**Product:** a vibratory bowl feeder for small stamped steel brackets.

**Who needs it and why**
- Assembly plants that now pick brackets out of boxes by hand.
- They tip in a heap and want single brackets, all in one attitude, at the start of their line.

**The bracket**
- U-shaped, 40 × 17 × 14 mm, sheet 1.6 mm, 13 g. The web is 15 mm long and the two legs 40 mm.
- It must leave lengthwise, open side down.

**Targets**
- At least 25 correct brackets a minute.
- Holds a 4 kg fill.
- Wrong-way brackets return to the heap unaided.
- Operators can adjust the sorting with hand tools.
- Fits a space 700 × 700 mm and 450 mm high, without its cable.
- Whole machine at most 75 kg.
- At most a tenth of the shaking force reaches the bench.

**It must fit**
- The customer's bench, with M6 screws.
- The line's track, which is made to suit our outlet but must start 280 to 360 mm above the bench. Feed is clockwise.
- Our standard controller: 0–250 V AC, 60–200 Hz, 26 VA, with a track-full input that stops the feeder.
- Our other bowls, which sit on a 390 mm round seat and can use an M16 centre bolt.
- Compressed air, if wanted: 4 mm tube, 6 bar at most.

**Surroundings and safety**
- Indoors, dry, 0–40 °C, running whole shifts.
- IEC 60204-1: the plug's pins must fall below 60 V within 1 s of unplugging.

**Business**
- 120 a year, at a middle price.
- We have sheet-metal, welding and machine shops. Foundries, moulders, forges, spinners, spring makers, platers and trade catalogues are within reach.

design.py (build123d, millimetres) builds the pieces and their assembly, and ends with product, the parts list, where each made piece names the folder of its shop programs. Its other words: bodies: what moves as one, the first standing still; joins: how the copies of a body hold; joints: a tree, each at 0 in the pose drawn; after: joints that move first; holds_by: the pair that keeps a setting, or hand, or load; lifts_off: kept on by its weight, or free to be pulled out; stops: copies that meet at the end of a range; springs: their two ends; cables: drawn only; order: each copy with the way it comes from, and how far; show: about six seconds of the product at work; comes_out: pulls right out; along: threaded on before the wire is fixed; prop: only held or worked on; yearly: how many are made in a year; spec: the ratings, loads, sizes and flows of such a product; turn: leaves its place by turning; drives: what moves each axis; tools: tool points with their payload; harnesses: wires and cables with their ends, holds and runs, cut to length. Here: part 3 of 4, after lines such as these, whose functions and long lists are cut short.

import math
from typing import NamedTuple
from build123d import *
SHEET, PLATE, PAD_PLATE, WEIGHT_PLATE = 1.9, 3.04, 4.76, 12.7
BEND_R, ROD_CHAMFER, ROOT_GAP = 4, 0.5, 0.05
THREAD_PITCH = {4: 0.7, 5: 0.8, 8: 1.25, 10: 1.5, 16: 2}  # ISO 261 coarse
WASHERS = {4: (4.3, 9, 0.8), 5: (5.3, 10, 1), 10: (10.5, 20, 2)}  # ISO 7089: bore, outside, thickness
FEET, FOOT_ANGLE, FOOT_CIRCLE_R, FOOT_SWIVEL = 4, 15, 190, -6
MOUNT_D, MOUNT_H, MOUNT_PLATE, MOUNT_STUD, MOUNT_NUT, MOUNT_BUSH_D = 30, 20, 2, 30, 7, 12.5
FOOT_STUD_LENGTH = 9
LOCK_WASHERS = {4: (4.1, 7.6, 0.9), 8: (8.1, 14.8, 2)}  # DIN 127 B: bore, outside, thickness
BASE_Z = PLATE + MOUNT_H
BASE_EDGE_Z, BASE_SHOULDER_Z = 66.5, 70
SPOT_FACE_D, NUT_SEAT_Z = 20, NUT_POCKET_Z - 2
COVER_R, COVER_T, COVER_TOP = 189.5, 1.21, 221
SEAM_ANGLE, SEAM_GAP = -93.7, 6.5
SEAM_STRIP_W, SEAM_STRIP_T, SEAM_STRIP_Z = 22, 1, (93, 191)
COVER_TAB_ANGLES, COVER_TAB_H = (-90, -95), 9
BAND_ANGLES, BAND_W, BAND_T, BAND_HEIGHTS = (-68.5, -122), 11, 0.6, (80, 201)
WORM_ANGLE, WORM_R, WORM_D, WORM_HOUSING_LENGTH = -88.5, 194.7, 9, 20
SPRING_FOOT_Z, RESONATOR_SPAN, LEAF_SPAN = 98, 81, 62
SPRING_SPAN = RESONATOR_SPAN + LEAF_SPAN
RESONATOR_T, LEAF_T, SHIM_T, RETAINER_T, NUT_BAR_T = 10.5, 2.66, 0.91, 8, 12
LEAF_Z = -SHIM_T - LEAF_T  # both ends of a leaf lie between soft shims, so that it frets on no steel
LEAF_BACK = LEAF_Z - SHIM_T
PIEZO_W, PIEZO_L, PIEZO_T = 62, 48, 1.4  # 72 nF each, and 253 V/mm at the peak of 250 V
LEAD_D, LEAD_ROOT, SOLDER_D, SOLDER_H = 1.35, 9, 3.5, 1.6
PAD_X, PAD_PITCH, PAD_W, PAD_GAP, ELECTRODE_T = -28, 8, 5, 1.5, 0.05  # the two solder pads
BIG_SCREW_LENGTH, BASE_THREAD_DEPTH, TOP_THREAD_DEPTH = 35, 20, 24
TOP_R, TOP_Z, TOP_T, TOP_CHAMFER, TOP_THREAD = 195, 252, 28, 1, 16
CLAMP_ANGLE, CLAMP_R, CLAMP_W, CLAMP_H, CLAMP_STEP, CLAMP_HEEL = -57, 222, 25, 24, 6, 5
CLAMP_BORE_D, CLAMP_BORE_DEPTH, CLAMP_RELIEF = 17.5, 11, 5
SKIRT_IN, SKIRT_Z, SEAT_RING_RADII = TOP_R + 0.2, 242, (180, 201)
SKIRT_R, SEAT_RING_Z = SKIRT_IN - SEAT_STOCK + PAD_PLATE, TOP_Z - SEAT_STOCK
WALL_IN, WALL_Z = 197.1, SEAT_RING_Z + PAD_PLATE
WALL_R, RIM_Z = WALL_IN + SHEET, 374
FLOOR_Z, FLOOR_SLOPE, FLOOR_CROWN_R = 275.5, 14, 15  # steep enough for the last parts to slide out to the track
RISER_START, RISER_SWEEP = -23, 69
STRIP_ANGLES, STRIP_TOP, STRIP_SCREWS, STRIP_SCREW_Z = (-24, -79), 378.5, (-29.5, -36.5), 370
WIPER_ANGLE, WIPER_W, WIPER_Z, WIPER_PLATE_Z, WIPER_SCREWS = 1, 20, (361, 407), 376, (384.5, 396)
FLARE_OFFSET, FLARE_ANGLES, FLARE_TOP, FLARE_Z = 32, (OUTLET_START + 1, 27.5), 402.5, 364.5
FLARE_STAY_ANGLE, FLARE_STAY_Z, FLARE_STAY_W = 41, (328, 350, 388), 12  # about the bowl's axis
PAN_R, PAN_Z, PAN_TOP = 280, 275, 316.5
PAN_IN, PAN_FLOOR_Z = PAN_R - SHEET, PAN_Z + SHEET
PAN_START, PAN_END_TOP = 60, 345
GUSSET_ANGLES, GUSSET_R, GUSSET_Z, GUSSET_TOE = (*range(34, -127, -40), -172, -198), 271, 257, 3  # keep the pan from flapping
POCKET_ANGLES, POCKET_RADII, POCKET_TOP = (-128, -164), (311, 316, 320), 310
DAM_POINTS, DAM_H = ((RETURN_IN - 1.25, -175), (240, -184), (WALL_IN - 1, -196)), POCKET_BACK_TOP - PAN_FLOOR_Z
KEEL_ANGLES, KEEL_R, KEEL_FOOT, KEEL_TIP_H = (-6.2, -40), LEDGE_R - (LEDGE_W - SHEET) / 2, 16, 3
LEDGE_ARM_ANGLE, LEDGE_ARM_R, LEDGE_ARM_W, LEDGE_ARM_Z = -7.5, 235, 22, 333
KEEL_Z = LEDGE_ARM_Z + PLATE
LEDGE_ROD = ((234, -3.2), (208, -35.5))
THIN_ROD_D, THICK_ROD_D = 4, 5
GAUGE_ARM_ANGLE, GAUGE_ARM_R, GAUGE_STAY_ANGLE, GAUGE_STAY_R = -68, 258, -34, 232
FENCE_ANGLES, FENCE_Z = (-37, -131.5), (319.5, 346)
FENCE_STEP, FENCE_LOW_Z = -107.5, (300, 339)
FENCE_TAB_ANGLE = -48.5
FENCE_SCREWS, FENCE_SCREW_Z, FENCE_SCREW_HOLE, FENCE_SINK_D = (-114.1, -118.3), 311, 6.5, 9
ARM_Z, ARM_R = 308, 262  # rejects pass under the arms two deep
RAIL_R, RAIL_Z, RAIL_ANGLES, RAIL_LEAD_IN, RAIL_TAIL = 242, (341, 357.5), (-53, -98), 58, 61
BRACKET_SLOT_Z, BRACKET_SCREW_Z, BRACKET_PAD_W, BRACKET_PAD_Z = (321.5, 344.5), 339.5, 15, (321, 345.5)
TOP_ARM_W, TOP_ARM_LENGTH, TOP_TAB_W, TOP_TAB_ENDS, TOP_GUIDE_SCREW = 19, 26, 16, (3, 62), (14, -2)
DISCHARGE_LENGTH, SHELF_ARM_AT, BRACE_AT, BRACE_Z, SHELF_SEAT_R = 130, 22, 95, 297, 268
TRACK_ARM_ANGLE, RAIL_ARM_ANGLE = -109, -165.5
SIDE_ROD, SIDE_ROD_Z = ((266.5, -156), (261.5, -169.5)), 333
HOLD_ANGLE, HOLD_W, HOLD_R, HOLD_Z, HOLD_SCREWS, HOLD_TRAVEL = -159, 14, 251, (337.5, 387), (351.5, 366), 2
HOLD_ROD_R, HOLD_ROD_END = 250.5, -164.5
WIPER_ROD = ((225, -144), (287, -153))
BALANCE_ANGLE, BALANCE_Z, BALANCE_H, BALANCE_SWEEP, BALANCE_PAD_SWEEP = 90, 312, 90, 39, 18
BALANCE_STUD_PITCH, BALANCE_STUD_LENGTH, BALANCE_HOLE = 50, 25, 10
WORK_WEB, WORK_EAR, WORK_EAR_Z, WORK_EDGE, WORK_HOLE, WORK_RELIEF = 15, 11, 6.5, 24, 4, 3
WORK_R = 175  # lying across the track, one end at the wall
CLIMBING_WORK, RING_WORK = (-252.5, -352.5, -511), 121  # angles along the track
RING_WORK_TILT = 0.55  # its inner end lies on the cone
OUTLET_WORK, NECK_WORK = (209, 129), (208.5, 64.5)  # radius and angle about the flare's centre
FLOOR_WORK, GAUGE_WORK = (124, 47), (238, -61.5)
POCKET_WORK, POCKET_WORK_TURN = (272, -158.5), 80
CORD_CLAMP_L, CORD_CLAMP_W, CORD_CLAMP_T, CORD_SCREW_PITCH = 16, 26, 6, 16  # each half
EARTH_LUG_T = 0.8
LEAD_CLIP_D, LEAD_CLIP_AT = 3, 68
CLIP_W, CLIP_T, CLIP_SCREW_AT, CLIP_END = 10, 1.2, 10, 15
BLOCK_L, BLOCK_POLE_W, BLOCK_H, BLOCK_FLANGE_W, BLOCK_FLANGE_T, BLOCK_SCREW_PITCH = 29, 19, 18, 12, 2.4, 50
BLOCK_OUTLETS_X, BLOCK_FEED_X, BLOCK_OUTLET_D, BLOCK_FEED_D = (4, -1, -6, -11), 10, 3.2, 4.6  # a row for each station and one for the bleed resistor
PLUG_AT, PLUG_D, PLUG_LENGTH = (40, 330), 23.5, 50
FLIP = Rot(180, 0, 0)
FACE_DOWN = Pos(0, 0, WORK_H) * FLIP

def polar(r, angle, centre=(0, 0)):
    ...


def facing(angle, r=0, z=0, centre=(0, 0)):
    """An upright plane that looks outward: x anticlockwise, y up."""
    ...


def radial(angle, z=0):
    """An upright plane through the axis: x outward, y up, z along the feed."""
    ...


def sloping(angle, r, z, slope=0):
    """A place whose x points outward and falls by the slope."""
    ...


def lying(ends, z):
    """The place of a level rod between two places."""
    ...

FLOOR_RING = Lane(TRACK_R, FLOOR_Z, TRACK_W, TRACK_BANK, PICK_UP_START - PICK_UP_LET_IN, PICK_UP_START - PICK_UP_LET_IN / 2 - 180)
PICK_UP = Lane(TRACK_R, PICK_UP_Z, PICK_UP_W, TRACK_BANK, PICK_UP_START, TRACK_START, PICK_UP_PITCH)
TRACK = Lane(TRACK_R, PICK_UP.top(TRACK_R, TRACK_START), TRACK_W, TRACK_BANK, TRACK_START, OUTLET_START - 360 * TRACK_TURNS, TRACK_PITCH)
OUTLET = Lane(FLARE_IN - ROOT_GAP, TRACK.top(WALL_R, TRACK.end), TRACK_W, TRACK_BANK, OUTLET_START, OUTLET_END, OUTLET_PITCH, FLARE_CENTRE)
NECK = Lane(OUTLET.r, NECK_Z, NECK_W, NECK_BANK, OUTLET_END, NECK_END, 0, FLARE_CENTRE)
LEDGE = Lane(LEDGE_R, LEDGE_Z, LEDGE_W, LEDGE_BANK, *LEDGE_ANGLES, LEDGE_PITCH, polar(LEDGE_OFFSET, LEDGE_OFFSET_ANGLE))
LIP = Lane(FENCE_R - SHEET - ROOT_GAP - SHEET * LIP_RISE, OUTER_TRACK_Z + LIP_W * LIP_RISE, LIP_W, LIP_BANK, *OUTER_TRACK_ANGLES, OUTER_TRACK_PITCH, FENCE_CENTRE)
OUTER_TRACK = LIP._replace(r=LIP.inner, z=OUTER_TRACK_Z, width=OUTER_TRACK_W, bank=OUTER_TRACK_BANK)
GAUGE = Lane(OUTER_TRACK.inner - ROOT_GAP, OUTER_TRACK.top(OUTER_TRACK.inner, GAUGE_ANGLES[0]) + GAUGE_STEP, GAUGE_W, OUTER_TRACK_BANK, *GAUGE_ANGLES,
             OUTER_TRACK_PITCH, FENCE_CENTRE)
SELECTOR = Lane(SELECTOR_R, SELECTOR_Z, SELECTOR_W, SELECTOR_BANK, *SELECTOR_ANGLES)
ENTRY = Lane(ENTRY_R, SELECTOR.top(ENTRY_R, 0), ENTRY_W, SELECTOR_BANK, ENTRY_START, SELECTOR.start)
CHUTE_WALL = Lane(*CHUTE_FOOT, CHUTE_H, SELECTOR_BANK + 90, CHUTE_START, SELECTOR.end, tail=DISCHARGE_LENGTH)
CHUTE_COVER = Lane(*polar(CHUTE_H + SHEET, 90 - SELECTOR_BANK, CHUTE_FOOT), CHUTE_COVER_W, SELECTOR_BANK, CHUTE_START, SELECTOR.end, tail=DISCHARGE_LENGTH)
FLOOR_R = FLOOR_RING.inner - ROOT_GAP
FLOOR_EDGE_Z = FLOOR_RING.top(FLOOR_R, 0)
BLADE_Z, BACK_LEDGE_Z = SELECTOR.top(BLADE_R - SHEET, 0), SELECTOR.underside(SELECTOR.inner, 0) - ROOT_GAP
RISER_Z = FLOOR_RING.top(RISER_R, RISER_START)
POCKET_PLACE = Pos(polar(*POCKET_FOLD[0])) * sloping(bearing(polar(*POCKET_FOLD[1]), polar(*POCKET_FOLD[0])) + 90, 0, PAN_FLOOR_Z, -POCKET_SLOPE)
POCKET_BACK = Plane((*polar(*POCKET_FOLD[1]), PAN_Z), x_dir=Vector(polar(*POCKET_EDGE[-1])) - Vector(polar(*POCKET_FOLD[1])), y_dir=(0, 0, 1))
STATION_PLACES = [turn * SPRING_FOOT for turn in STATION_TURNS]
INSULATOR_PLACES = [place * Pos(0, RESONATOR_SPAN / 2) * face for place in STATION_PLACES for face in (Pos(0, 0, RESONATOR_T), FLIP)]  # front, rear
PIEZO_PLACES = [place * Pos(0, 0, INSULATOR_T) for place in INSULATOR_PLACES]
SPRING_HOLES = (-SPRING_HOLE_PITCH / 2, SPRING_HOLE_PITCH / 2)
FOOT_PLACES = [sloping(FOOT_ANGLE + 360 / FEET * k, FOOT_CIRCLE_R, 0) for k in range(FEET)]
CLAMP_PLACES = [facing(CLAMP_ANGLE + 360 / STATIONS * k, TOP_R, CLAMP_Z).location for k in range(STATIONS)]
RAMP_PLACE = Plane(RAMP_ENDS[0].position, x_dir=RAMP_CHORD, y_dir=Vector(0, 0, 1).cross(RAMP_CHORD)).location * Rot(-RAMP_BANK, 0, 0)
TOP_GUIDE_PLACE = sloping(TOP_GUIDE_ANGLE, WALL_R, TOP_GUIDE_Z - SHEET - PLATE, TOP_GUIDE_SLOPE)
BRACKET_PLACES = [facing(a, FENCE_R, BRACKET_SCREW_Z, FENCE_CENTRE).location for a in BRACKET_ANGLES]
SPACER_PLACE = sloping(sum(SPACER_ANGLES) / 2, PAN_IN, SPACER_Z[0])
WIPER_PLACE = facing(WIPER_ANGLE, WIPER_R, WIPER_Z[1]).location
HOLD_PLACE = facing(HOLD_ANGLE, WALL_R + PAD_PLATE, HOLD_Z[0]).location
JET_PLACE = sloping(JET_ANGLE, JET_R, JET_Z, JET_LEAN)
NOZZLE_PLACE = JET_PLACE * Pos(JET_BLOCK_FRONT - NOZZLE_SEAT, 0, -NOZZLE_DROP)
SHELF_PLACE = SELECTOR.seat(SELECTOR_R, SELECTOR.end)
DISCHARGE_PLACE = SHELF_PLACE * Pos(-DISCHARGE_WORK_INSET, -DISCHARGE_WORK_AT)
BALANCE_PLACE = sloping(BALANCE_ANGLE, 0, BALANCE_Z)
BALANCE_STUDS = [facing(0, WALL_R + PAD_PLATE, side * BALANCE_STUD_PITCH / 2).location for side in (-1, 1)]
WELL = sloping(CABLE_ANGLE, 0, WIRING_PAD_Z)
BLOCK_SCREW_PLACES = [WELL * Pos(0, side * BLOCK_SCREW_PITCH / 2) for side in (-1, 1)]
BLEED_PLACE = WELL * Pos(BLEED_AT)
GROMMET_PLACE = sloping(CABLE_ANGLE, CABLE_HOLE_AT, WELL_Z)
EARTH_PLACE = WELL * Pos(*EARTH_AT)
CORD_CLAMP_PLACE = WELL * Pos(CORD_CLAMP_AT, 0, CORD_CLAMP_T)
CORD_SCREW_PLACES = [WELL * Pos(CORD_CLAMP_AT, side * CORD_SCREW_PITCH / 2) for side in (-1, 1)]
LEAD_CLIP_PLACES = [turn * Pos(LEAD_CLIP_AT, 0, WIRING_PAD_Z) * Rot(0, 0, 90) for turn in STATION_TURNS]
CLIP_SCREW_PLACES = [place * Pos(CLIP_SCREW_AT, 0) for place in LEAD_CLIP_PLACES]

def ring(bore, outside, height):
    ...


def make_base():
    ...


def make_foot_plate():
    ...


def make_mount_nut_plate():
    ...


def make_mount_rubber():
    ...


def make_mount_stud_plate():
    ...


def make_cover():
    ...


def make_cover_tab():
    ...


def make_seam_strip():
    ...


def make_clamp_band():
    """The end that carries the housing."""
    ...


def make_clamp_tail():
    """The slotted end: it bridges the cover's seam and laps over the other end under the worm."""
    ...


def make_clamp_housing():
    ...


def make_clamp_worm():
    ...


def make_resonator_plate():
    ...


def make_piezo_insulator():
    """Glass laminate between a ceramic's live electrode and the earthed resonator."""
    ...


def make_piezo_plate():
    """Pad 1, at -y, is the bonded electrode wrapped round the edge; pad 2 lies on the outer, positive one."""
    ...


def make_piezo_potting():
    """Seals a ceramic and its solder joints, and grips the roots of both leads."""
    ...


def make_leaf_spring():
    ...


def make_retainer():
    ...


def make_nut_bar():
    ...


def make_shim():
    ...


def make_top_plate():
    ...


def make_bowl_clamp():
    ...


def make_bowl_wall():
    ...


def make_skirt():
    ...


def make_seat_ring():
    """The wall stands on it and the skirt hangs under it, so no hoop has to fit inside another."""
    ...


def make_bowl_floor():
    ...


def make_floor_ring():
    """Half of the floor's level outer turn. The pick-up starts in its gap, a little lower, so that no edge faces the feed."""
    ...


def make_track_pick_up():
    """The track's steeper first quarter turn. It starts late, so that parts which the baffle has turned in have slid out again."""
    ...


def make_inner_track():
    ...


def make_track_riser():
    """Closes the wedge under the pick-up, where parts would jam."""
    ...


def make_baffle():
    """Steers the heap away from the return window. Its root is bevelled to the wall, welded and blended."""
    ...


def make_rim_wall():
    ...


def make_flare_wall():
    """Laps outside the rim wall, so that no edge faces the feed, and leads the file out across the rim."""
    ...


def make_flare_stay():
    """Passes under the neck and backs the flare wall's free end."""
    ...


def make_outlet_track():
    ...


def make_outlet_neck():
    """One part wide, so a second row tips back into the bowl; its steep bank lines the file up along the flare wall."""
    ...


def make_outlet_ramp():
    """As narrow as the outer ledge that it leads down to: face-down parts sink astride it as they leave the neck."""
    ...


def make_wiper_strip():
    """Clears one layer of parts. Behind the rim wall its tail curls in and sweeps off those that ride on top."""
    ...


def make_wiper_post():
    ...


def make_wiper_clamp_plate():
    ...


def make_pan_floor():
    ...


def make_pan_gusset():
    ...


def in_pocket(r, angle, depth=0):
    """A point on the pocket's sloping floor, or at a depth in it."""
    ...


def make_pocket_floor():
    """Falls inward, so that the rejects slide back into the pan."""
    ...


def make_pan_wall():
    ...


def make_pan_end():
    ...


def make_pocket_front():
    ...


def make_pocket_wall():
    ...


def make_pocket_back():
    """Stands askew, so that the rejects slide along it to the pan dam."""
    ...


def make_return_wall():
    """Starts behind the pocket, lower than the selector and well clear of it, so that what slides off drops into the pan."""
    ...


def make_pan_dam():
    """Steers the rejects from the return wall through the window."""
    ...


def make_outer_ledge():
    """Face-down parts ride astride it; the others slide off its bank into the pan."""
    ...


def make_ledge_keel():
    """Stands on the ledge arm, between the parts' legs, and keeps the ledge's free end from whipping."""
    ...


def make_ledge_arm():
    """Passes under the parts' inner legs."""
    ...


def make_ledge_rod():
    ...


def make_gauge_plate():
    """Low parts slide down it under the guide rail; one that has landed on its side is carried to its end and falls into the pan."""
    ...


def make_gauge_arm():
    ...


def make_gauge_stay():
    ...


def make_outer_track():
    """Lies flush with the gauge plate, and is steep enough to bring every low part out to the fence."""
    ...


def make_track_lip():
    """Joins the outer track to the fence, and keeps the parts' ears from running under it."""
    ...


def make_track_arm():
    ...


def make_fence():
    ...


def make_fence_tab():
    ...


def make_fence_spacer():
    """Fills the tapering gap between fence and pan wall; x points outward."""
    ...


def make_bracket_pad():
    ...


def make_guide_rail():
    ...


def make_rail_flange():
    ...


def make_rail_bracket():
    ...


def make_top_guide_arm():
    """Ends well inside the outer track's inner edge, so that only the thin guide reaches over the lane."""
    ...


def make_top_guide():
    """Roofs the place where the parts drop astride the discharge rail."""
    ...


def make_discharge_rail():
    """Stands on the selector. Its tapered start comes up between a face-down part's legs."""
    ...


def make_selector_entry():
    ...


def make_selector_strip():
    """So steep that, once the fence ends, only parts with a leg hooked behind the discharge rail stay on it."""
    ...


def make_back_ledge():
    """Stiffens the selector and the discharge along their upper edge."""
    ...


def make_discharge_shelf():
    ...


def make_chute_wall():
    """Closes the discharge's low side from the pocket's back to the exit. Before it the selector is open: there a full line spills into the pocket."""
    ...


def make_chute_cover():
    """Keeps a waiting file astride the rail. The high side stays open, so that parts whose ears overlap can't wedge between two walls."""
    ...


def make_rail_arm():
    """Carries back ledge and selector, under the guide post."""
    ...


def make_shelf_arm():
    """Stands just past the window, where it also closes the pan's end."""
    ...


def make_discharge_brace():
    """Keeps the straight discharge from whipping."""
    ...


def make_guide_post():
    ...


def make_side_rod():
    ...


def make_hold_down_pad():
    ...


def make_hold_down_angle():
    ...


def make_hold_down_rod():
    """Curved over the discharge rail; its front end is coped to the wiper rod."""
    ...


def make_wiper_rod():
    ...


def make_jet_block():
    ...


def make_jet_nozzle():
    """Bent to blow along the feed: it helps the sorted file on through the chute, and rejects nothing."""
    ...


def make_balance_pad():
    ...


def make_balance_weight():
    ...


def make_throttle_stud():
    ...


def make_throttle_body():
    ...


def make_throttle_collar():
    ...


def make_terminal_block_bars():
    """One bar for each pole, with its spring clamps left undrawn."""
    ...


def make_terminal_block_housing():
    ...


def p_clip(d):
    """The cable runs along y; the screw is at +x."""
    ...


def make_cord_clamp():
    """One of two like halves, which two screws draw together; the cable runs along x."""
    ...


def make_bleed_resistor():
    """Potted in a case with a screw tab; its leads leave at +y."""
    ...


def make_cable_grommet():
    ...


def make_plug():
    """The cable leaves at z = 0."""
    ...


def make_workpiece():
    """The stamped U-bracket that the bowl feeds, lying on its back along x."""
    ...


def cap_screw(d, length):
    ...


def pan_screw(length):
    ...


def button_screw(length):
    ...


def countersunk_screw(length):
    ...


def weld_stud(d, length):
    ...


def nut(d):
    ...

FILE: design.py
def split_washer(d):
    bore, outside, thickness = LOCK_WASHERS[d]
    with BuildPart() as washer:
        add(ring(bore, outside, thickness))
        with Locations(Pos(outside / 2, 0, thickness / 2) * Rot(30, 0, 0)):
            Box(bore, 0.5, d, mode=Mode.SUBTRACT)
    return washer.part


if __name__ == "__main__":
    foot_plate, lock_washer, small_lock_washer, big_nut = make_foot_plate(), split_washer(8), split_washer(4), nut(8)
    foot_stud, balance_stud = weld_stud(8, FOOT_STUD_LENGTH), weld_stud(8, BALANCE_STUD_LENGTH)
    mount_nut_plate, mount_rubber, mount_stud_plate = make_mount_nut_plate(), make_mount_rubber(), make_mount_stud_plate()
    resonator_plate, piezo_plate, leaf_spring = make_resonator_plate(), make_piezo_plate(), make_leaf_spring()
    piezo_insulator, piezo_potting = make_piezo_insulator(), make_piezo_potting()
    retainer, nut_bar, shim, bowl_clamp = make_retainer(), make_nut_bar(), make_shim(), make_bowl_clamp()
    clamp_band, clamp_tail, clamp_housing, clamp_worm = make_clamp_band(), make_clamp_tail(), make_clamp_housing(), make_clamp_worm()
    floor_ring, pan_gusset, bracket_pad, rail_bracket = make_floor_ring(), make_pan_gusset(), make_bracket_pad(), make_rail_bracket()
    big_screw, rail_screw, wiper_screw, hold_screw = cap_screw(10, BIG_SCREW_LENGTH), cap_screw(5, 8), cap_screw(4, 10), cap_screw(4, 8)
    strip_screw, fence_screw, clip_screw, small_nut = button_screw(16), countersunk_screw(8), pan_screw(10), nut(4)
    washer = {d: ring(*sizes) for d, sizes in WASHERS.items()}
    lead_clip, cord_clamp, cord_screw, workpiece = p_clip(LEAD_CLIP_D), make_cord_clamp(), pan_screw(20), make_workpiece()

    # Each station's three joints, lowest first: z points out of the face that the retainer lies on
    spring_joints = [place * joint for place in STATION_PLACES
                     for joint in (Pos(0, 0, RESONATOR_T), Pos(0, RESONATOR_SPAN, RESONATOR_T), Pos(0, SPRING_SPAN, LEAF_BACK) * FLIP)]
    spring_screws = [joint * Pos(x, 0, RETAINER_T) for joint in spring_joints for x in SPRING_HOLES]
    strip_screws = [facing(a, WALL_R, STRIP_SCREW_Z).location for a in STRIP_SCREWS]
    hold_screws = [HOLD_PLACE * Pos(0, z - HOLD_Z[0], PLATE) for z in HOLD_SCREWS]
    top_guide_screw = TOP_GUIDE_PLACE * Pos(TOP_GUIDE_SCREW)
    balance_studs = [BALANCE_PLACE * place for place in BALANCE_STUDS]
    centred = Pos(0, 0, -PLATE / 2)
    hold_rod_z = HOLD_Z[0] - THIN_ROD_D / 2

    assembly = Compound(children=[
        Pos(0, 0, BASE_Z) * make_base(),  # Base-1
        *[place * Rot(0, 0, FOOT_SWIVEL) * foot_plate for place in FOOT_PLACES],  # Foot plate
        *[place * foot_stud for place in FOOT_PLACES],  # Foot stud
        *[place * Pos(0, 0, PLATE) * mount_nut_plate for place in FOOT_PLACES],  # Mount nut plate
        *[place * Pos(0, 0, PLATE) * mount_rubber for place in FOOT_PLACES],  # Mount rubber
        *[place * Pos(0, 0, PLATE) * mount_stud_plate for place in FOOT_PLACES],  # Mount stud plate
        *[place * Pos(0, 0, NUT_SEAT_Z) * lock_washer for place in FOOT_PLACES],  # Foot lock washer
        *[place * Pos(0, 0, NUT_SEAT_Z + LOCK_WASHERS[8][2]) * big_nut for place in FOOT_PLACES],  # Foot nut
        *[place * resonator_plate for place in STATION_PLACES],  # Resonator plate
        *[place * piezo_insulator for place in INSULATOR_PLACES],  # Piezo insulator
        *[place * piezo_plate for place in PIEZO_PLACES],  # Piezo plate
        *[place * piezo_potting for place in PIEZO_PLACES],  # Piezo potting
        *[place * Pos(0, RESONATOR_SPAN, LEAF_Z) * leaf_spring for place in STATION_PLACES],  # Leaf spring
        *[place * Pos(0, RESONATOR_SPAN, LEAF_BACK - NUT_BAR_T) * nut_bar for place in STATION_PLACES],  # Nut bar
        *[place * Pos(0, y, z) * shim for place in STATION_PLACES for y in (RESONATOR_SPAN, SPRING_SPAN) for z in (-SHIM_T, LEAF_BACK)],  # Shim
        *[place * retainer for place in spring_joints],  # Retainer
        *[place * washer[10] for place in spring_screws],  # Retainer washer
        *[place * Pos(0, 0, WASHERS[10][2]) * big_screw for place in spring_screws],  # Retainer screw
        Pos(0, 0, TOP_Z - TOP_T) * make_top_plate(),  # Top plate-1
        *[place * bowl_clamp for place in CLAMP_PLACES],  # Bowl clamp
        *[place * Pos(0, 0, CLAMP_R - TOP_R - CLAMP_BORE_DEPTH) * big_screw for place in CLAMP_PLACES],  # Bowl clamp screw
        Pos(0, 0, BASE_SHOULDER_Z) * make_cover(),  # Cover-1
        Pos(0, 0, COVER_TOP - COVER_TAB_H) * make_cover_tab(),  # Cover tab-1
        sloping(SEAM_ANGLE, 0, SEAM_STRIP_Z[0]) * make_seam_strip(),  # Seam strip-1
        *[Pos(0, 0, z) * clamp_band for z in BAND_HEIGHTS],  # Clamp band
        *[Pos(0, 0, z) * clamp_tail for z in BAND_HEIGHTS],  # Clamp tail
        *[sloping(WORM_ANGLE, 0, z) * clamp_housing for z in BAND_HEIGHTS],  # Clamp housing
        *[sloping(WORM_ANGLE, WORM_R, z) * Rot(-90, 0, 0) * clamp_worm for z in BAND_HEIGHTS],  # Clamp worm
        WELL * make_terminal_block_housing(),  # Terminal block housing-1
        WELL * make_terminal_block_bars(),  # Terminal block bars-1
        *[place * Pos(0, 0, BLOCK_FLANGE_T) * washer[4] for place in BLOCK_SCREW_PLACES],  # Terminal fixing washer
        *[place * Pos(0, 0, BLOCK_FLANGE_T + WASHERS[4][2]) * clip_screw for place in BLOCK_SCREW_PLACES],  # Terminal fixing screw
        *[place * lead_clip for place in LEAD_CLIP_PLACES],  # Lead clip
        *[place * Pos(0, 0, 2 * CLIP_T) * washer[4] for place in CLIP_SCREW_PLACES],  # Clip washer
        *[place * Pos(0, 0, 2 * CLIP_T + WASHERS[4][2]) * clip_screw for place in CLIP_SCREW_PLACES],  # Clip screw
        *[CORD_CLAMP_PLACE * side * cord_clamp for side in (FLIP, Pos())],  # Cord clamp
        *[place * Pos(0, 0, 2 * CORD_CLAMP_T) * washer[4] for place in CORD_SCREW_PLACES],  # Cord clamp washer
        *[place * Pos(0, 0, 2 * CORD_CLAMP_T + WASHERS[4][2]) * cord_screw for place in CORD_SCREW_PLACES],  # Cord clamp screw
        BLEED_PLACE * make_bleed_resistor(),  # Bleed resistor-1
        BLEED_PLACE * Pos(0, 0, BLOCK_FLANGE_T) * washer[4],  # Bleed washer-1
        BLEED_PLACE * Pos(0, 0, BLOCK_FLANGE_T + WASHERS[4][2]) * clip_screw,  # Bleed screw-1
        EARTH_PLACE * washer[4],  # Earth washer-1
        EARTH_PLACE * Pos(0, 0, WASHERS[4][2] + EARTH_LUG_T) * small_lock_washer,  # Earth lock washer-1
        EARTH_PLACE * Pos(0, 0, WASHERS[4][2] + EARTH_LUG_T + LOCK_WASHERS[4][2]) * clip_screw,  # Earth screw-1
        GROMMET_PLACE * make_cable_grommet(),  # Cable grommet-1
        Pos(*PLUG_AT, PLUG_D / 2) * Rot(0, -90, 0) * make_plug(),  # Plug-1
        Pos(0, 0, WALL_Z) * make_bowl_wall(),  # Bowl wall-1
        Pos(0, 0, SKIRT_Z) * make_skirt(),  # Skirt-1
        Pos(0, 0, SEAT_RING_Z) * make_seat_ring(),  # Seat ring-1
        Pos(0, 0, FLOOR_Z) * make_bowl_floor(),  # Bowl floor-1
        *[Rot(0, 0, k * (FLOOR_RING.end - FLOOR_RING.start)) * FLOOR_RING.place * floor_ring for k in range(2)],  # Floor ring
        PICK_UP.place * make_track_pick_up(),  # Track pick up-1
        TRACK.place * make_inner_track(),  # Inner track-1
        sloping(RISER_START, 0, RISER_Z) * make_track_riser(),  # Track riser-1
        Pos(0, 0, FLOOR_Z) * make_baffle(),  # Baffle-1
        Pos(0, 0, RIM_Z) * make_rim_wall(),  # Rim wall-1
        Pos(0, 0, FLARE_Z) * make_flare_wall(),  # Flare wall-1
        radial(FLARE_STAY_ANGLE, FLARE_STAY_Z[0]).location * Pos(0, 0, -PLATE) * make_flare_stay(),  # Flare stay-1
        OUTLET.place * make_outlet_track(),  # Outlet track-1

        NECK.place * make_outlet_neck(),  # Outlet neck-1
        RAMP_PLACE * Pos(0, 0, -SHEET) * make_outlet_ramp(),  # Outlet ramp-1
        Pos(0, 0, STRIP_SCREW_Z) * make_wiper_strip(),  # Wiper strip-1
        *[place * Pos(0, 0, -2 * SHEET - 0.03) * FLIP * strip_screw for place in strip_screws],  # Strip screw
        *[place * washer[4] for place in strip_screws],  # Strip washer
        *[place * Pos(0, 0, WASHERS[4][2]) * small_lock_washer for place in strip_screws],  # Strip lock washer
        *[place * Pos(0, 0, WASHERS[4][2] + LOCK_WASHERS[4][2]) * small_nut for place in strip_screws],  # Strip nut
        WIPER_PLACE * Pos(0, 0, -PLATE) * make_wiper_post(),  # Wiper post-1
        WIPER_PLACE * make_wiper_clamp_plate(),  # Wiper clamp plate-1
        *[WIPER_PLACE * Pos(0, z - WIPER_Z[1], SHEET) * wiper_screw for z in WIPER_SCREWS],  # Wiper screw
        Pos(0, 0, PAN_Z) * make_pan_floor(),  # Pan floor-1
        *[radial(a, GUSSET_Z).location * centred * pan_gusset for a in GUSSET_ANGLES],  # Pan gusset
        Pos(0, 0, PAN_Z) * make_pan_wall(),  # Pan wall-1
        radial(PAN_START, PAN_Z).location * Pos(0, 0, -SHEET) * make_pan_end(),  # Pan end-1
        radial(POCKET_ANGLES[0], PAN_Z).location * Pos(0, 0, -SHEET) * make_pocket_front(),  # Pocket front-1
        POCKET_PLACE * Pos(0, 0, -SHEET) * make_pocket_floor(),  # Pocket floor-1
        Pos(0, 0, PAN_Z) * make_pocket_wall(),  # Pocket wall-1
        POCKET_BACK.location * make_pocket_back(),  # Pocket back-1
        Pos(0, 0, PAN_Z) * make_return_wall(),  # Return wall-1
        Pos(0, 0, PAN_FLOOR_Z) * make_pan_dam(),  # Pan dam-1
        LEDGE.place * make_outer_ledge(),  # Outer ledge-1
        Pos(LEDGE.centre) * sloping(KEEL_ANGLES[0], 0, KEEL_Z) * make_ledge_keel(),  # Ledge keel-1
        sloping(LEDGE_ARM_ANGLE, 0, LEDGE_ARM_Z) * make_ledge_arm(),  # Ledge arm-1
        lying(LEDGE_ROD, KEEL_Z + THIN_ROD_D / 2) * make_ledge_rod(),  # Ledge rod-1
        GAUGE.place * make_gauge_plate(),  # Gauge plate-1
        radial(GAUGE_ARM_ANGLE, ARM_Z).location * centred * make_gauge_arm(),  # Gauge arm-1
        radial(GAUGE_STAY_ANGLE, ARM_Z).location * centred * make_gauge_stay(),  # Gauge stay-1
        OUTER_TRACK.place * make_outer_track(),  # Outer track-1
        LIP.place * make_track_lip(),  # Track lip-1
        radial(TRACK_ARM_ANGLE, ARM_Z).location * centred * make_track_arm(),  # Track arm-1
        Pos(0, 0, FENCE_LOW_Z[0]) * make_fence(),  # Fence-1
        radial(FENCE_TAB_ANGLE, FENCE_Z[0]).location * make_fence_tab(),  # Fence tab-1
        SPACER_PLACE * make_fence_spacer(),  # Fence spacer-1
        *[facing(a, PAN_R, FENCE_SCREW_Z).location * fence_screw for a in FENCE_SCREWS],  # Fence screw
        *[place * bracket_pad for place in BRACKET_PLACES],  # Bracket pad
        Pos(0, 0, RAIL_Z[0]) * make_guide_rail(),  # Guide rail-1
        Pos(0, 0, RAIL_Z[1] - SHEET) * make_rail_flange(),  # Rail flange-1
        *[place * Pos(0, 0, PLATE) * rail_bracket for place in BRACKET_PLACES],  # Rail bracket
        *[place * Pos(0, 0, 2 * PLATE) * washer[5] for place in BRACKET_PLACES],  # Rail washer
        *[place * Pos(0, 0, 2 * PLATE + WASHERS[5][2]) * rail_screw for place in BRACKET_PLACES],  # Rail screw
        TOP_GUIDE_PLACE * make_top_guide_arm(),  # Top guide arm-1
        TOP_GUIDE_PLACE * Pos(0, 0, PLATE) * make_top_guide(),  # Top guide-1
        top_guide_screw * Pos(0, 0, PLATE + SHEET) * button_screw(10),  # Top guide screw-1
        top_guide_screw * FLIP * small_nut,  # Top guide nut-1
        Pos(0, 0, BLADE_Z) * make_discharge_rail(),  # Discharge rail-1
        ENTRY.place * make_selector_entry(),  # Selector entry-1
        SELECTOR.place * make_selector_strip(),  # Selector strip-1
        Pos(0, 0, BACK_LEDGE_Z) * make_back_ledge(),  # Back ledge-1
        SHELF_PLACE * Pos(0, 0, -SHEET) * make_discharge_shelf(),  # Discharge shelf-1
        CHUTE_WALL.place * make_chute_wall(),  # Chute wall-1
        CHUTE_COVER.place * make_chute_cover(),  # Chute cover-1
        radial(RAIL_ARM_ANGLE, ARM_Z).location * centred * make_rail_arm(),  # Rail arm-1
        radial(SELECTOR.end, PAN_FLOOR_Z).location * Pos(0, 0, SHELF_ARM_AT) * make_shelf_arm(),  # Shelf arm-1
        radial(SELECTOR.end, BRACE_Z).location * Pos(0, 0, BRACE_AT) * make_discharge_brace(),  # Discharge brace-1
        radial(RAIL_ARM_ANGLE, BACK_LEDGE_Z).location * Pos(0, 0, -PAD_PLATE / 2) * make_guide_post(),  # Guide post-1
        lying(SIDE_ROD, SIDE_ROD_Z) * make_side_rod(),  # Side rod-1
        HOLD_PLACE * Pos(0, 0, -PAD_PLATE) * make_hold_down_pad(),  # Hold down pad-1
        HOLD_PLACE * make_hold_down_angle(),  # Hold down angle-1
        sloping(HOLD_ROD_END, 0, hold_rod_z) * make_hold_down_rod(),  # Hold down rod-1
        lying(WIPER_ROD, hold_rod_z) * make_wiper_rod(),  # Wiper rod-1
        *[place * washer[4] for place in hold_screws],  # Hold down washer
        *[place * Pos(0, 0, WASHERS[4][2]) * hold_screw for place in hold_screws],  # Hold down screw
        JET_PLACE * make_jet_block(),  # Jet block-1
        NOZZLE_PLACE * make_jet_nozzle(),  # Jet nozzle-1
        JET_PLACE * make_throttle_stud(),  # Throttle stud-1
        JET_PLACE * make_throttle_body(),  # Throttle body-1
        JET_PLACE * make_throttle_collar(),  # Throttle collar-1
        BALANCE_PLACE * make_balance_pad(),  # Balance pad-1
        *[place * balance_stud for place in balance_studs],  # Balance stud
        BALANCE_PLACE * make_balance_weight(),  # Balance weight-1
        *[place * Pos(0, 0, WEIGHT_PLATE) * lock_washer for place in balance_studs],  # Balance lock washer
        *[place * Pos(0, 0, WEIGHT_PLATE + LOCK_WASHERS[8][2]) * big_nut for place in balance_studs],  # Balance nut
        *[TRACK.seat(WORK_R, a) * Pos(0, 0, ROOT_GAP) * workpiece for a in CLIMBING_WORK],  # Workpiece
        FLOOR_RING.seat(WORK_R + WORK_EDGE / 2, RING_WORK) * Rot(0, RING_WORK_TILT, 0) * Pos(-WORK_EDGE / 2, 0) * FACE_DOWN * workpiece,  # Workpiece-4
        OUTLET.seat(*OUTLET_WORK) * workpiece,  # Workpiece-5
        NECK.seat(*NECK_WORK) * workpiece,  # Workpiece-6
        GAUGE.seat(*GAUGE.own(*GAUGE_WORK)) * FACE_DOWN * workpiece,  # Workpiece-7
        Location(in_pocket(*POCKET_WORK), POCKET_PLACE.orientation) * Rot(0, 0, POCKET_WORK_TURN) * workpiece,  # Workpiece-8
        sloping(FLOOR_WORK[1], FLOOR_R, FLOOR_EDGE_Z, FLOOR_SLOPE) * Pos(FLOOR_WORK[0] - FLOOR_R, 0) * Rot(0, 0, 90) * workpiece,  # Workpiece-9
        DISCHARGE_PLACE * Rot(0, 0, 90) * FACE_DOWN * workpiece,  # Workpiece-10
    ])


def copies(piece, *numbers):
    return [f"{piece}-{n}" for n in numbers]


def every(piece, count):
    return copies(piece, *range(1, count + 1))


def point(place, x=0, y=0, z=0):
    return [round(v, 3) for v in (place * Pos(x, y, z)).position]


def way(place, x=0, y=0, z=1):
    return [round(v, 6) for v in (place * Pos(x, y, z)).position - place.position]


def outward(angle):
    return [*polar(1, angle), 0]


def put(names, towards=(0, 0, 1), travel=60):
    return {"put": [names] if isinstance(names, str) else names, "from": list(towards), "travel": travel}


def made(material, finish, *names, **more):
    return {name: {"folder": name.lower().replace(" ", "_"), "material": material, "finish": finish, **more} for name in names}


def thread(male, d, start, end):
    return [{"male": male, "d": d, "pitch": THREAD_PITCH[d], "from": [0, 0, start], "to": [0, 0, end]}]


CREAM, BLASTED = "#e4dfc4 paint", "#77757a stainless steel"
MOUNT = "rubber buffer mount 30 x 20 M8, stud 30 mm and tapped hole"
WORM_CLAMP = "worm-drive band clamp, 11 mm stainless band, weld-on ends"
THROTTLE = "push-in throttle valve M5, 4 mm tube, universal swivel, 10 bar"
TERMINALS = "push-in distribution terminal block, 2 poles, each 1 feed and 8 outlets, 0.14 to 2.5 mm2, finger-safe, screw flanges, 450 V, 17.5 A"

BOWL_PIECES = ["Bowl wall", "Skirt", "Seat ring", "Floor ring", "Bowl floor", "Track pick up", "Inner track", "Track riser", "Baffle", "Rim wall", "Flare wall", "Flare stay",
               "Outlet track", "Outlet neck", "Outlet ramp", "Wiper strip", "Wiper post", "Wiper clamp plate", "Pan floor", "Pan gusset", "Pan wall", "Pan end",
               "Pocket floor", "Pocket front", "Pocket wall", "Pocket back", "Return wall", "Pan dam", "Outer ledge", "Ledge keel", "Ledge arm", "Ledge rod",
               "Gauge plate", "Gauge arm", "Gauge stay", "Outer track", "Track lip", "Track arm", "Fence", "Fence tab", "Fence spacer", "Bracket pad",
               "Top guide arm", "Top guide", "Discharge rail", "Selector entry", "Selector strip", "Back ledge", "Discharge shelf", "Rail arm", "Shelf arm",
               "Chute wall", "Chute cover", "Discharge brace", "Guide post", "Side rod", "Hold down pad", "Jet block", "Jet nozzle", "Balance pad", "Balance weight"]
RAIL_PIECES = ["Guide rail", "Rail flange", "Rail bracket"]
HOLD_PIECES = ["Hold down angle", "Hold down rod", "Wiper rod"]
GUSSETS = every("Pan gusset", len(GUSSET_ANGLES))

# TIG seams of the bowl: each copy, and what it is welded to
SEAMS = {
    "Seat ring-1": ["Bowl wall-1"], "Skirt-1": ["Seat ring-1"], "Floor ring-1": ["Bowl wall-1"], "Floor ring-2": ["Bowl wall-1", "Floor ring-1"],
    "Bowl floor-1": ["Floor ring-1", "Floor ring-2"],
    "Baffle-1": ["Bowl floor-1", "Floor ring-1", "Bowl wall-1"], "Track riser-1": ["Floor ring-1"],
    "Track pick up-1": ["Bowl wall-1", "Track riser-1"], "Inner track-1": ["Bowl wall-1", "Track pick up-1", "Baffle-1"],
    "Wiper post-1": ["Bowl wall-1"], "Wiper strip-1": ["Bowl wall-1", "Rim wall-1"],  # the strip is stitched up to its bend, so that only the short tail is free
    "Rim wall-1": ["Bowl wall-1"], "Flare wall-1": ["Rim wall-1", "Flare stay-1"], "Flare stay-1": ["Bowl wall-1"],
    "Outlet track-1": ["Flare wall-1", "Inner track-1", "Bowl wall-1"], "Outlet neck-1": ["Flare wall-1"], "Outlet ramp-1": ["Outlet neck-1", "Outer ledge-1"],
    "Pan floor-1": ["Bowl wall-1"], "Pan wall-1": ["Pan floor-1"], "Pan end-1": ["Pan floor-1", "Pan wall-1", "Bowl wall-1"],
    **{gusset: ["Pan floor-1", "Bowl wall-1"] for gusset in GUSSETS},
    "Return wall-1": ["Pan floor-1"], "Pan dam-1": ["Pan floor-1", "Return wall-1"], "Pocket floor-1": ["Pan floor-1"], "Pocket wall-1": ["Pocket floor-1"],
    "Pocket front-1": ["Pocket floor-1", "Pan wall-1", "Pocket wall-1"], "Pocket back-1": ["Pocket floor-1", "Pan floor-1", "Pocket wall-1", "Return wall-1"],
    "Ledge arm-1": ["Bowl wall-1"], "Outer ledge-1": ["Ledge keel-1"], "Ledge keel-1": ["Ledge arm-1"], "Ledge rod-1": ["Ledge arm-1"],
    "Gauge arm-1": ["Bowl wall-1"], "Gauge stay-1": ["Bowl wall-1"], "Gauge plate-1": ["Gauge arm-1", "Gauge stay-1"],
    "Track arm-1": ["Bowl wall-1"], "Outer track-1": ["Gauge arm-1", "Gauge plate-1"], "Track lip-1": ["Outer track-1", "Fence-1"],
    "Fence tab-1": ["Fence-1", "Pan wall-1"], "Fence spacer-1": ["Fence-1"], "Bracket pad-1": ["Fence-1"], "Bracket pad-2": ["Fence-1"],
    "Top guide arm-1": ["Bowl wall-1"], "Rail arm-1": ["Bowl wall-1"], "Shelf arm-1": ["Bowl wall-1", "Pan floor-1", "Return wall-1"], "Discharge brace-1": ["Bowl wall-1"],
    "Back ledge-1": ["Selector strip-1", "Rail arm-1", "Shelf arm-1", "Discharge brace-1"], "Selector entry-1": ["Discharge rail-1", "Track arm-1"],
    "Selector strip-1": ["Discharge rail-1", "Selector entry-1", "Rail arm-1"],
    "Discharge shelf-1": ["Discharge rail-1", "Selector strip-1", "Shelf arm-1", "Discharge brace-1"],
    "Chute wall-1": ["Selector strip-1", "Discharge shelf-1"], "Chute cover-1": ["Chute wall-1"],  # from outside, so that no bead lies in the parts' way
    "Guide post-1": ["Bowl wall-1", "Rail arm-1"], "Side rod-1": ["Guide post-1"],
    "Hold down pad-1": ["Bowl wall-1"], "Jet block-1": ["Bowl wall-1"],
    "Balance pad-1": ["Bowl wall-1"], "Balance stud-1": ["Balance pad-1"], "Balance stud-2": ["Balance pad-1"],
    "Rail flange-1": ["Guide rail-1"], "Rail bracket-1": ["Guide rail-1"], "Rail bracket-2": ["Guide rail-1"],
    "Hold down rod-1": ["Hold down angle-1"], "Wiper rod-1": ["Hold down rod-1"],
}


def joint_copies(station, joint):
    """Retainer, washers and screws of a station's lower (0), middle (1) or top (2) joint."""
    n = 3 * station + joint + 1
    return [copies("Retainer", n), copies("Retainer washer", 2 * n - 1, 2 * n), copies("Retainer screw", 2 * n - 1, 2 * n)]


def joint_shims(station, joint):
    """The shims before and behind the leaf in a station's middle (1) or top (2) joint."""
    n = 4 * station + 2 * joint
    return copies("Shim", n - 1, n)


def station_steps(k):
    """On the bench a resonator is bonded and potted face by face, and bolted to its leaf; then it goes to its seat."""
    front, back = way(STATION_PLACES[k]), way(STATION_PLACES[k], z=-1)
    faces = [step for n, side in enumerate((front, back), 2 * k + 1)
             for step in (put(f"Piezo insulator-{n}", side), put(f"Piezo plate-{n}", side), {"put": copies("Piezo potting", n), "in_place": "poured"})]
    before, behind = joint_shims(k, 1)
    bench = [{"put": copies("Resonator plate", k + 1)}, *faces,
             *[put(name, back) for name in (before, f"Leaf spring-{k + 1}", behind, f"Nut bar-{k + 1}")], *[put(names, front) for names in joint_copies(k, 1)]]
    return [{"group": f"station {k + 1}", "steps": bench}, put(f"@station {k + 1}", front, 40), *[put(names, front, 40) for names in joint_copies(k, 0)]]


def station_leads(k):
    """Both plates have their plus face outward, so the rear one's leads are crossed: it shortens while the front one lengthens."""
    plates = {face: {"on": f"Piezo plate-{n + 1}", "by": "lead", "at": point(PIEZO_PLACES[n], PAD_X - LEAD_ROOT, 0, PIEZO_T + SOLDER_H / 2),
                     "out": way(PIEZO_PLACES[n], -1, 0, 0), "row": way(PIEZO_PLACES[n], 0, 1, 0), "pitch": PAD_PITCH} for n, face in enumerate(("front", "rear"), 2 * k)}
    clip = LEAD_CLIP_PLACES[k]
    return {"name": f"Piezo leads {k + 1}", "after": "Terminal fixing screw-1",
            "ends": {"block": block_end(BLOCK_OUTLETS_X[k], BLOCK_POLE_W / 2), **plates},
            "holds": {"clip": {"by": f"Lead clip-{k + 1}", "at": point(clip, z=CLIP_T + LEAD_CLIP_D / 2), "along": way(clip, 0, -1, 0), "after": f"Clip screw-{k + 1}"}},
            "runs": [["block", 85, "clip"], ["clip", 120, "front"], ["clip", 112, "rear"]],
            "wires": [[net, f"block.{entry}", pad, f"AWG24 silicone 600 V {colour}", 0.02]
                      for entry, (net, pad, colour) in enumerate((("U", "front.1", "white"), ("U", "rear.2", "red"), ("V", "front.2", "red"), ("V", "rear.1", "white")), 1)]}


def block_end(x, pitch):
    """A row of the terminal block's entries: U first, then V."""
    return {"on": "Terminal block bars-1", "by": "ferrule", "at": point(WELL, x, 0, BLOCK_H), "out": way(WELL), "row": way(WELL, 0, 1, 0), "pitch": pitch}


def foot_steps(n):
    bench = [{"put": copies("Foot plate", n)}, put(f"Foot stud-{n}"), put([f"Mount nut plate-{n}", f"Mount rubber-{n}", f"Mount stud plate-{n}"])]
    return [{"group": f"foot {n}", "steps": bench}, put(f"@foot {n}", (0, 0, -1))]


COVER_STEPS = [{"put": ["Cover-1"]}, put("Cover tab-1", outward(SEAM_ANGLE)),
               *[put([f"Clamp band-{n}", f"Clamp tail-{n}", f"Clamp housing-{n}", f"Clamp worm-{n}"], outward(SEAM_ANGLE)) for n in (1, 2)]]
BOWL_STEPS = [
    {"put": ["Bowl wall-1"]},
    *[put(copy, travel=150) for copy in (*every("Floor ring", 2), "Bowl floor-1", "Baffle-1", "Track riser-1", "Track pick up-1", "Inner track-1")],
    put("Pan floor-1", (0, 0, -1)), put(GUSSETS, (0, 0, -1)), put("Pan dam-1", outward(POCKET_ANGLES[0])),
    put("Gauge arm-1", outward(GAUGE_ARM_ANGLE)), put("Gauge stay-1", outward(GAUGE_STAY_ANGLE)), put("Track arm-1", outward(TRACK_ARM_ANGLE)),
    put("Rail arm-1", outward(RAIL_ARM_ANGLE)), put(["Shelf arm-1", "Discharge brace-1"], outward(SELECTOR.end)), put("Return wall-1", outward(DAM_POINTS[1][1])),
    *[put(f"{name}-1", travel=100) for name in ("Outer track", "Track lip", "Gauge plate", "Back ledge")],
    {"group": "selector", "steps": [{"put": ["Selector strip-1"]}, *[put(f"{name}-1") for name in ("Selector entry", "Discharge shelf", "Discharge rail", "Chute wall", "Chute cover")]]},
    put("@selector", travel=100),
    {"group": "fence", "steps": [{"put": ["Fence-1"]}, put("Fence spacer-1", outward(FENCE_SCREWS[0])),
                                 *[put(f"Bracket pad-{k + 1}", way(place)) for k, place in enumerate(BRACKET_PLACES)]]},
    put("@fence", outward(sum(FENCE_ANGLES) / 2)),
    *[put(f"{name}-1", travel=100) for name in ("Ledge arm", "Ledge rod", "Ledge keel", "Outer ledge", "Guide post")],
    put("Side rod-1", outward(RAIL_ARM_ANGLE)), put("Hold down pad-1"),
    {"group": "jet", "steps": [{"put": ["Jet block-1"]}, put("Jet nozzle-1", way(JET_PLACE, 1, 0, 0), 20)]}, put("@jet"),
    *[put(f"{name}-1", (0, 0, -1), 120) for name in ("Pan wall", "Pan end", "Pocket floor", "Pocket wall", "Pocket front", "Pocket back")],
    {"group": "skirt", "steps": [{"put": ["Skirt-1"]}, put("Seat ring-1")]}, put("@skirt", (0, 0, -1)),
    put("Fence tab-1"), *[put(f"Fence screw-{k + 1}", outward(a)) for k, a in enumerate(FENCE_SCREWS)],
    {"group": "top guide", "steps": [{"put": ["Top guide arm-1"]}, put("Top guide-1", way(TOP_GUIDE_PLACE)),
                                     put("Top guide screw-1", way(TOP_GUIDE_PLACE)), put("Top guide nut-1", way(TOP_GUIDE_PLACE, z=-1))]},
    put("@top guide"),
    *[put(f"{name}-1") for name in ("Wiper post", "Rim wall", "Flare stay", "Flare wall", "Outlet neck", "Outlet track", "Outlet ramp", "Wiper strip")],
    *[step for k, a in enumerate(STRIP_SCREWS)
      for step in (put(f"Strip screw-{k + 1}", outward(a + 180), 30), *[put(f"Strip {name}-{k + 1}", outward(a), 20) for name in ("washer", "lock washer", "nut")])],
    put("Wiper clamp plate-1", way(WIPER_PLACE), 20), put(every("Wiper screw", 2), way(WIPER_PLACE), 20),
    {"group": "guide rail", "steps": [{"put": ["Guide rail-1"]}, put("Rail flange-1"), put(every("Rail bracket", 2))]},
    put("Workpiece-7"), put("@guide rail"),  # the rail is set over a sample part
    *[put(f"{name}-{k + 1}", way(place), 20) for k, place in enumerate(BRACKET_PLACES) for name in ("Rail washer", "Rail screw")],
    {"group": "hold down", "steps": [{"put": ["Hold down angle-1"]}, put("Hold down rod-1", (0, 0, -1)), put("Wiper rod-1", outward(HOLD_ANGLE + 90))]},
    {"put": ["@hold down"], "path": [[*polar(20, HOLD_ANGLE + 70), 0], [0, 0, 80]]},
    put(every("Hold down washer", 2), way(HOLD_PLACE), 20), put(every("Hold down screw", 2), way(HOLD_PLACE), 20),
    *[put(names, outward(BALANCE_ANGLE))
      for names in ("Balance pad-1", every("Balance stud", 2), "Balance weight-1", every("Balance lock washer", 2), every("Balance nut", 2))],
    put(["Throttle stud-1", "Throttle body-1", "Throttle collar-1"], way(JET_PLACE)),
]

FEED_REACH = CLIMBING_WORK[-1] - TRACK.end - 4  # until the first of the file comes to the outlet
SWINGS = 20
RAIL_RANGE = [-0.4, BRACKET_SCREW_Z - BRACKET_SLOT_Z[0] + 0.25]

product = {
    "name": "Piezoelectric vibratory bowl feeder",
    "yearly": 120,
    "pieces": {
        **made("cast iron", "#34373e paint", "Base"),
        **made("mild steel S235", "#26262a paint", "Foot plate"),
        **made("steel DC01", CREAM, "Cover", "Cover tab"),
        **made("G10 laminate", "#b9c48f plastic", "Piezo insulator"),
        **made("cast polyurethane", "#2b2b2e plastic", "Piezo potting"),
        **made("rubber EPDM", "black rubber", "Seam strip"),
        **made("alloy steel 42CrMo4", "blackened steel", "Resonator plate"),
        **made("spring steel", "blackened steel", "Leaf spring"),
        **made("steel C45", "zinc steel", "Retainer", "Nut bar", "Bowl clamp"),
        **made("aluminium 5052-H32", "aluminium", "Shim"),
        **made("aluminium A356", "aluminium", "Top plate", threads=thread(False, 16, 0, TOP_T)),
        **made("stainless steel 304", BLASTED, *BOWL_PIECES, *RAIL_PIECES, *HOLD_PIECES),
        "Piezo plate": {"bought": "piezo ceramic plate 62 x 48 x 1.4, soft PZT, poled, silvered, wrap-round electrode, 72 nF, two soldered leads, red on the plus face",
                        "material": "ceramic PZT", "finish": "#e8e4cf plastic", "grams": 32},
        "Foot stud": {"bought": "threaded weld stud M8 x 9, plain steel", "material": "mild steel S235", "finish": "steel", "grams": 3.5, "threads": thread(True, 8, PLATE, FOOT_STUD_LENGTH)},
        "Mount nut plate": {"bought": MOUNT, "material": "zinc steel", "finish": "zinc steel", "grams": 13.2, "threads": thread(False, 8, 0, MOUNT_NUT)},
        "Mount rubber": {"bought": MOUNT, "material": "rubber, 55 shore a", "finish": "black rubber", "grams": 12.7},
        "Mount stud plate": {"bought": MOUNT, "material": "zinc steel", "finish": "zinc steel", "grams": 22, "threads": thread(True, 8, MOUNT_H, MOUNT_H + MOUNT_STUD)},
        "Foot lock washer": {"bought": "spring lock washer M8, DIN 127 B, 8.1 x 14.8 x 2", "material": "zinc steel", "finish": "zinc steel", "grams": 1.6},
        "Foot nut": {"bought": "ISO4032 M8"},
        "Retainer washer": {"bought": "ISO7089 M10"},
        "Retainer screw": {"bought": "ISO4762 M10x35", "finish": "blackened steel"},
        "Bowl clamp screw": {"bought": "ISO4762 M10x35", "finish": "blackened steel"},
        "Clamp band": {"bought": WORM_CLAMP, "material": "stainless steel 304", "finish": CREAM, "grams": 4},
        "Clamp tail": {"bought": WORM_CLAMP, "material": "stainless steel 304", "finish": CREAM, "grams": 6},
        "Clamp housing": {"bought": WORM_CLAMP, "material": "stainless steel 304", "finish": "stainless steel", "grams": 7},
        "Clamp worm": {"bought": WORM_CLAMP, "material": "stainless steel 304", "finish": "stainless steel", "grams": 9},
        "Terminal block housing": {"bought": TERMINALS, "material": "PA6", "finish": "grey plastic", "grams": 21},
        "Terminal block bars": {"bought": TERMINALS, "material": "copper", "finish": "copper", "grams": 6.5},
        "Terminal fixing washer": {"bought": "ISO7089 M4"},
        "Terminal fixing screw": {"bought": "ISO7045 M4x10"},
        "Lead clip": {"bought": "nylon P-clip 3 mm, 10 wide, M4, black", "material": "PA6", "finish": "black plastic", "grams": 0.5},
        "Clip washer": {"bought": "ISO7089 M4"},
        "Clip screw": {"bought": "ISO7045 M4x10"},
        "Cord clamp": {"bought": "half of a ribbed nylon strain-relief cord clamp, cable 4.8 to 5.5 mm, two M4 at 16", "material": "PA6", "finish": "black plastic", "grams": 2.4},
        "Cord clamp washer": {"bought": "ISO7089 M4"},
        "Cord clamp screw": {"bought": "ISO7045 M4x20"},
        "Bleed resistor": {"bought": "capacitor discharge resistor 470 kohm, 1 W, 750 V, metal glaze, potted case with screw tab, two insulated leads",
                           "material": "PBT", "finish": "black plastic", "grams": 4},
        "Bleed washer": {"bought": "ISO7089 M4"},
        "Bleed screw": {"bought": "ISO7045 M4x10"},
        "Earth washer": {"bought": "ISO7089 M4"},
        "Earth lock washer": {"bought": "spring lock washer M4, DIN 127 B, 4.1 x 7.6 x 0.9", "material": "zinc steel", "finish": "zinc steel", "grams": 0.2},
        "Cable grommet": {"bought": "flanged rubber cable sleeve, hole 10, bore 6.5", "material": "rubber EPDM", "finish": "black rubber", "grams": 0.6},
        "Earth screw": {"bought": "ISO7045 M4x10"},
        "Plug": {"bought": "moulded round cable plug, 2 poles and earth, M20 ring, 250 V 10 A", "material": "PA6", "finish": "black plastic", "grams": 25},
        "Strip screw": {"bought": "ISO7380 M4x16", "finish": "stainless steel"},
        "Strip washer": {"bought": "ISO7089 M4"},
        "Strip lock washer": {"bought": "spring lock washer M4, DIN 127 B, 4.1 x 7.6 x 0.9, stainless", "material": "stainless steel 304", "finish": "stainless steel", "grams": 0.2},
        "Strip nut": {"bought": "ISO4032 M4"},
        "Wiper screw": {"bought": "ISO4762 M4x10", "finish": "stainless steel"},
        "Fence screw": {"bought": "ISO10642 M4x8", "finish": "stainless steel"},
        "Rail washer": {"bought": "ISO7089 M5"},
        "Rail screw": {"bought": "ISO4762 M5x8", "finish": "stainless steel"},
        "Top guide screw": {"bought": "ISO7380 M4x10", "finish": "stainless steel"},
        "Top guide nut": {"bought": "ISO4032 M4"},
        "Hold down washer": {"bought": "ISO7089 M4"},
        "Hold down screw": {"bought": "ISO4762 M4x8", "finish": "stainless steel"},
        "Balance stud": {"bought": "threaded weld stud M8 x 25, stainless", "material": "stainless steel 304", "finish": "stainless steel", "grams": 9,
                         "threads": thread(True, 8, 2, BALANCE_STUD_LENGTH)},
        "Balance lock washer": {"bought": "spring lock washer M8, DIN 127 B, 8.1 x 14.8 x 2, stainless", "material": "stainless steel 304", "finish": "stainless steel", "grams": 1.6},
        "Balance nut": {"bought": "ISO4032 M8", "finish": "stainless steel"},
        "Throttle stud": {"bought": THROTTLE, "material": "brass", "finish": "nickel", "grams": 5, "threads": thread(True, 5, 0, -4)},
        "Throttle body": {"bought": THROTTLE, "material": "PBT", "finish": "#dcd8dc plastic", "grams": 2},
        "Throttle collar": {"bought": THROTTLE, "material": "POM", "finish": "#f0622d plastic", "grams": 0.2},
        "Workpiece": {"bought": "stamped steel bracket 40 x 17 x 14, the part that is fed", "material": "steel", "finish": "#8b8e96 steel", "grams": 12.9, "prop": True},
    },
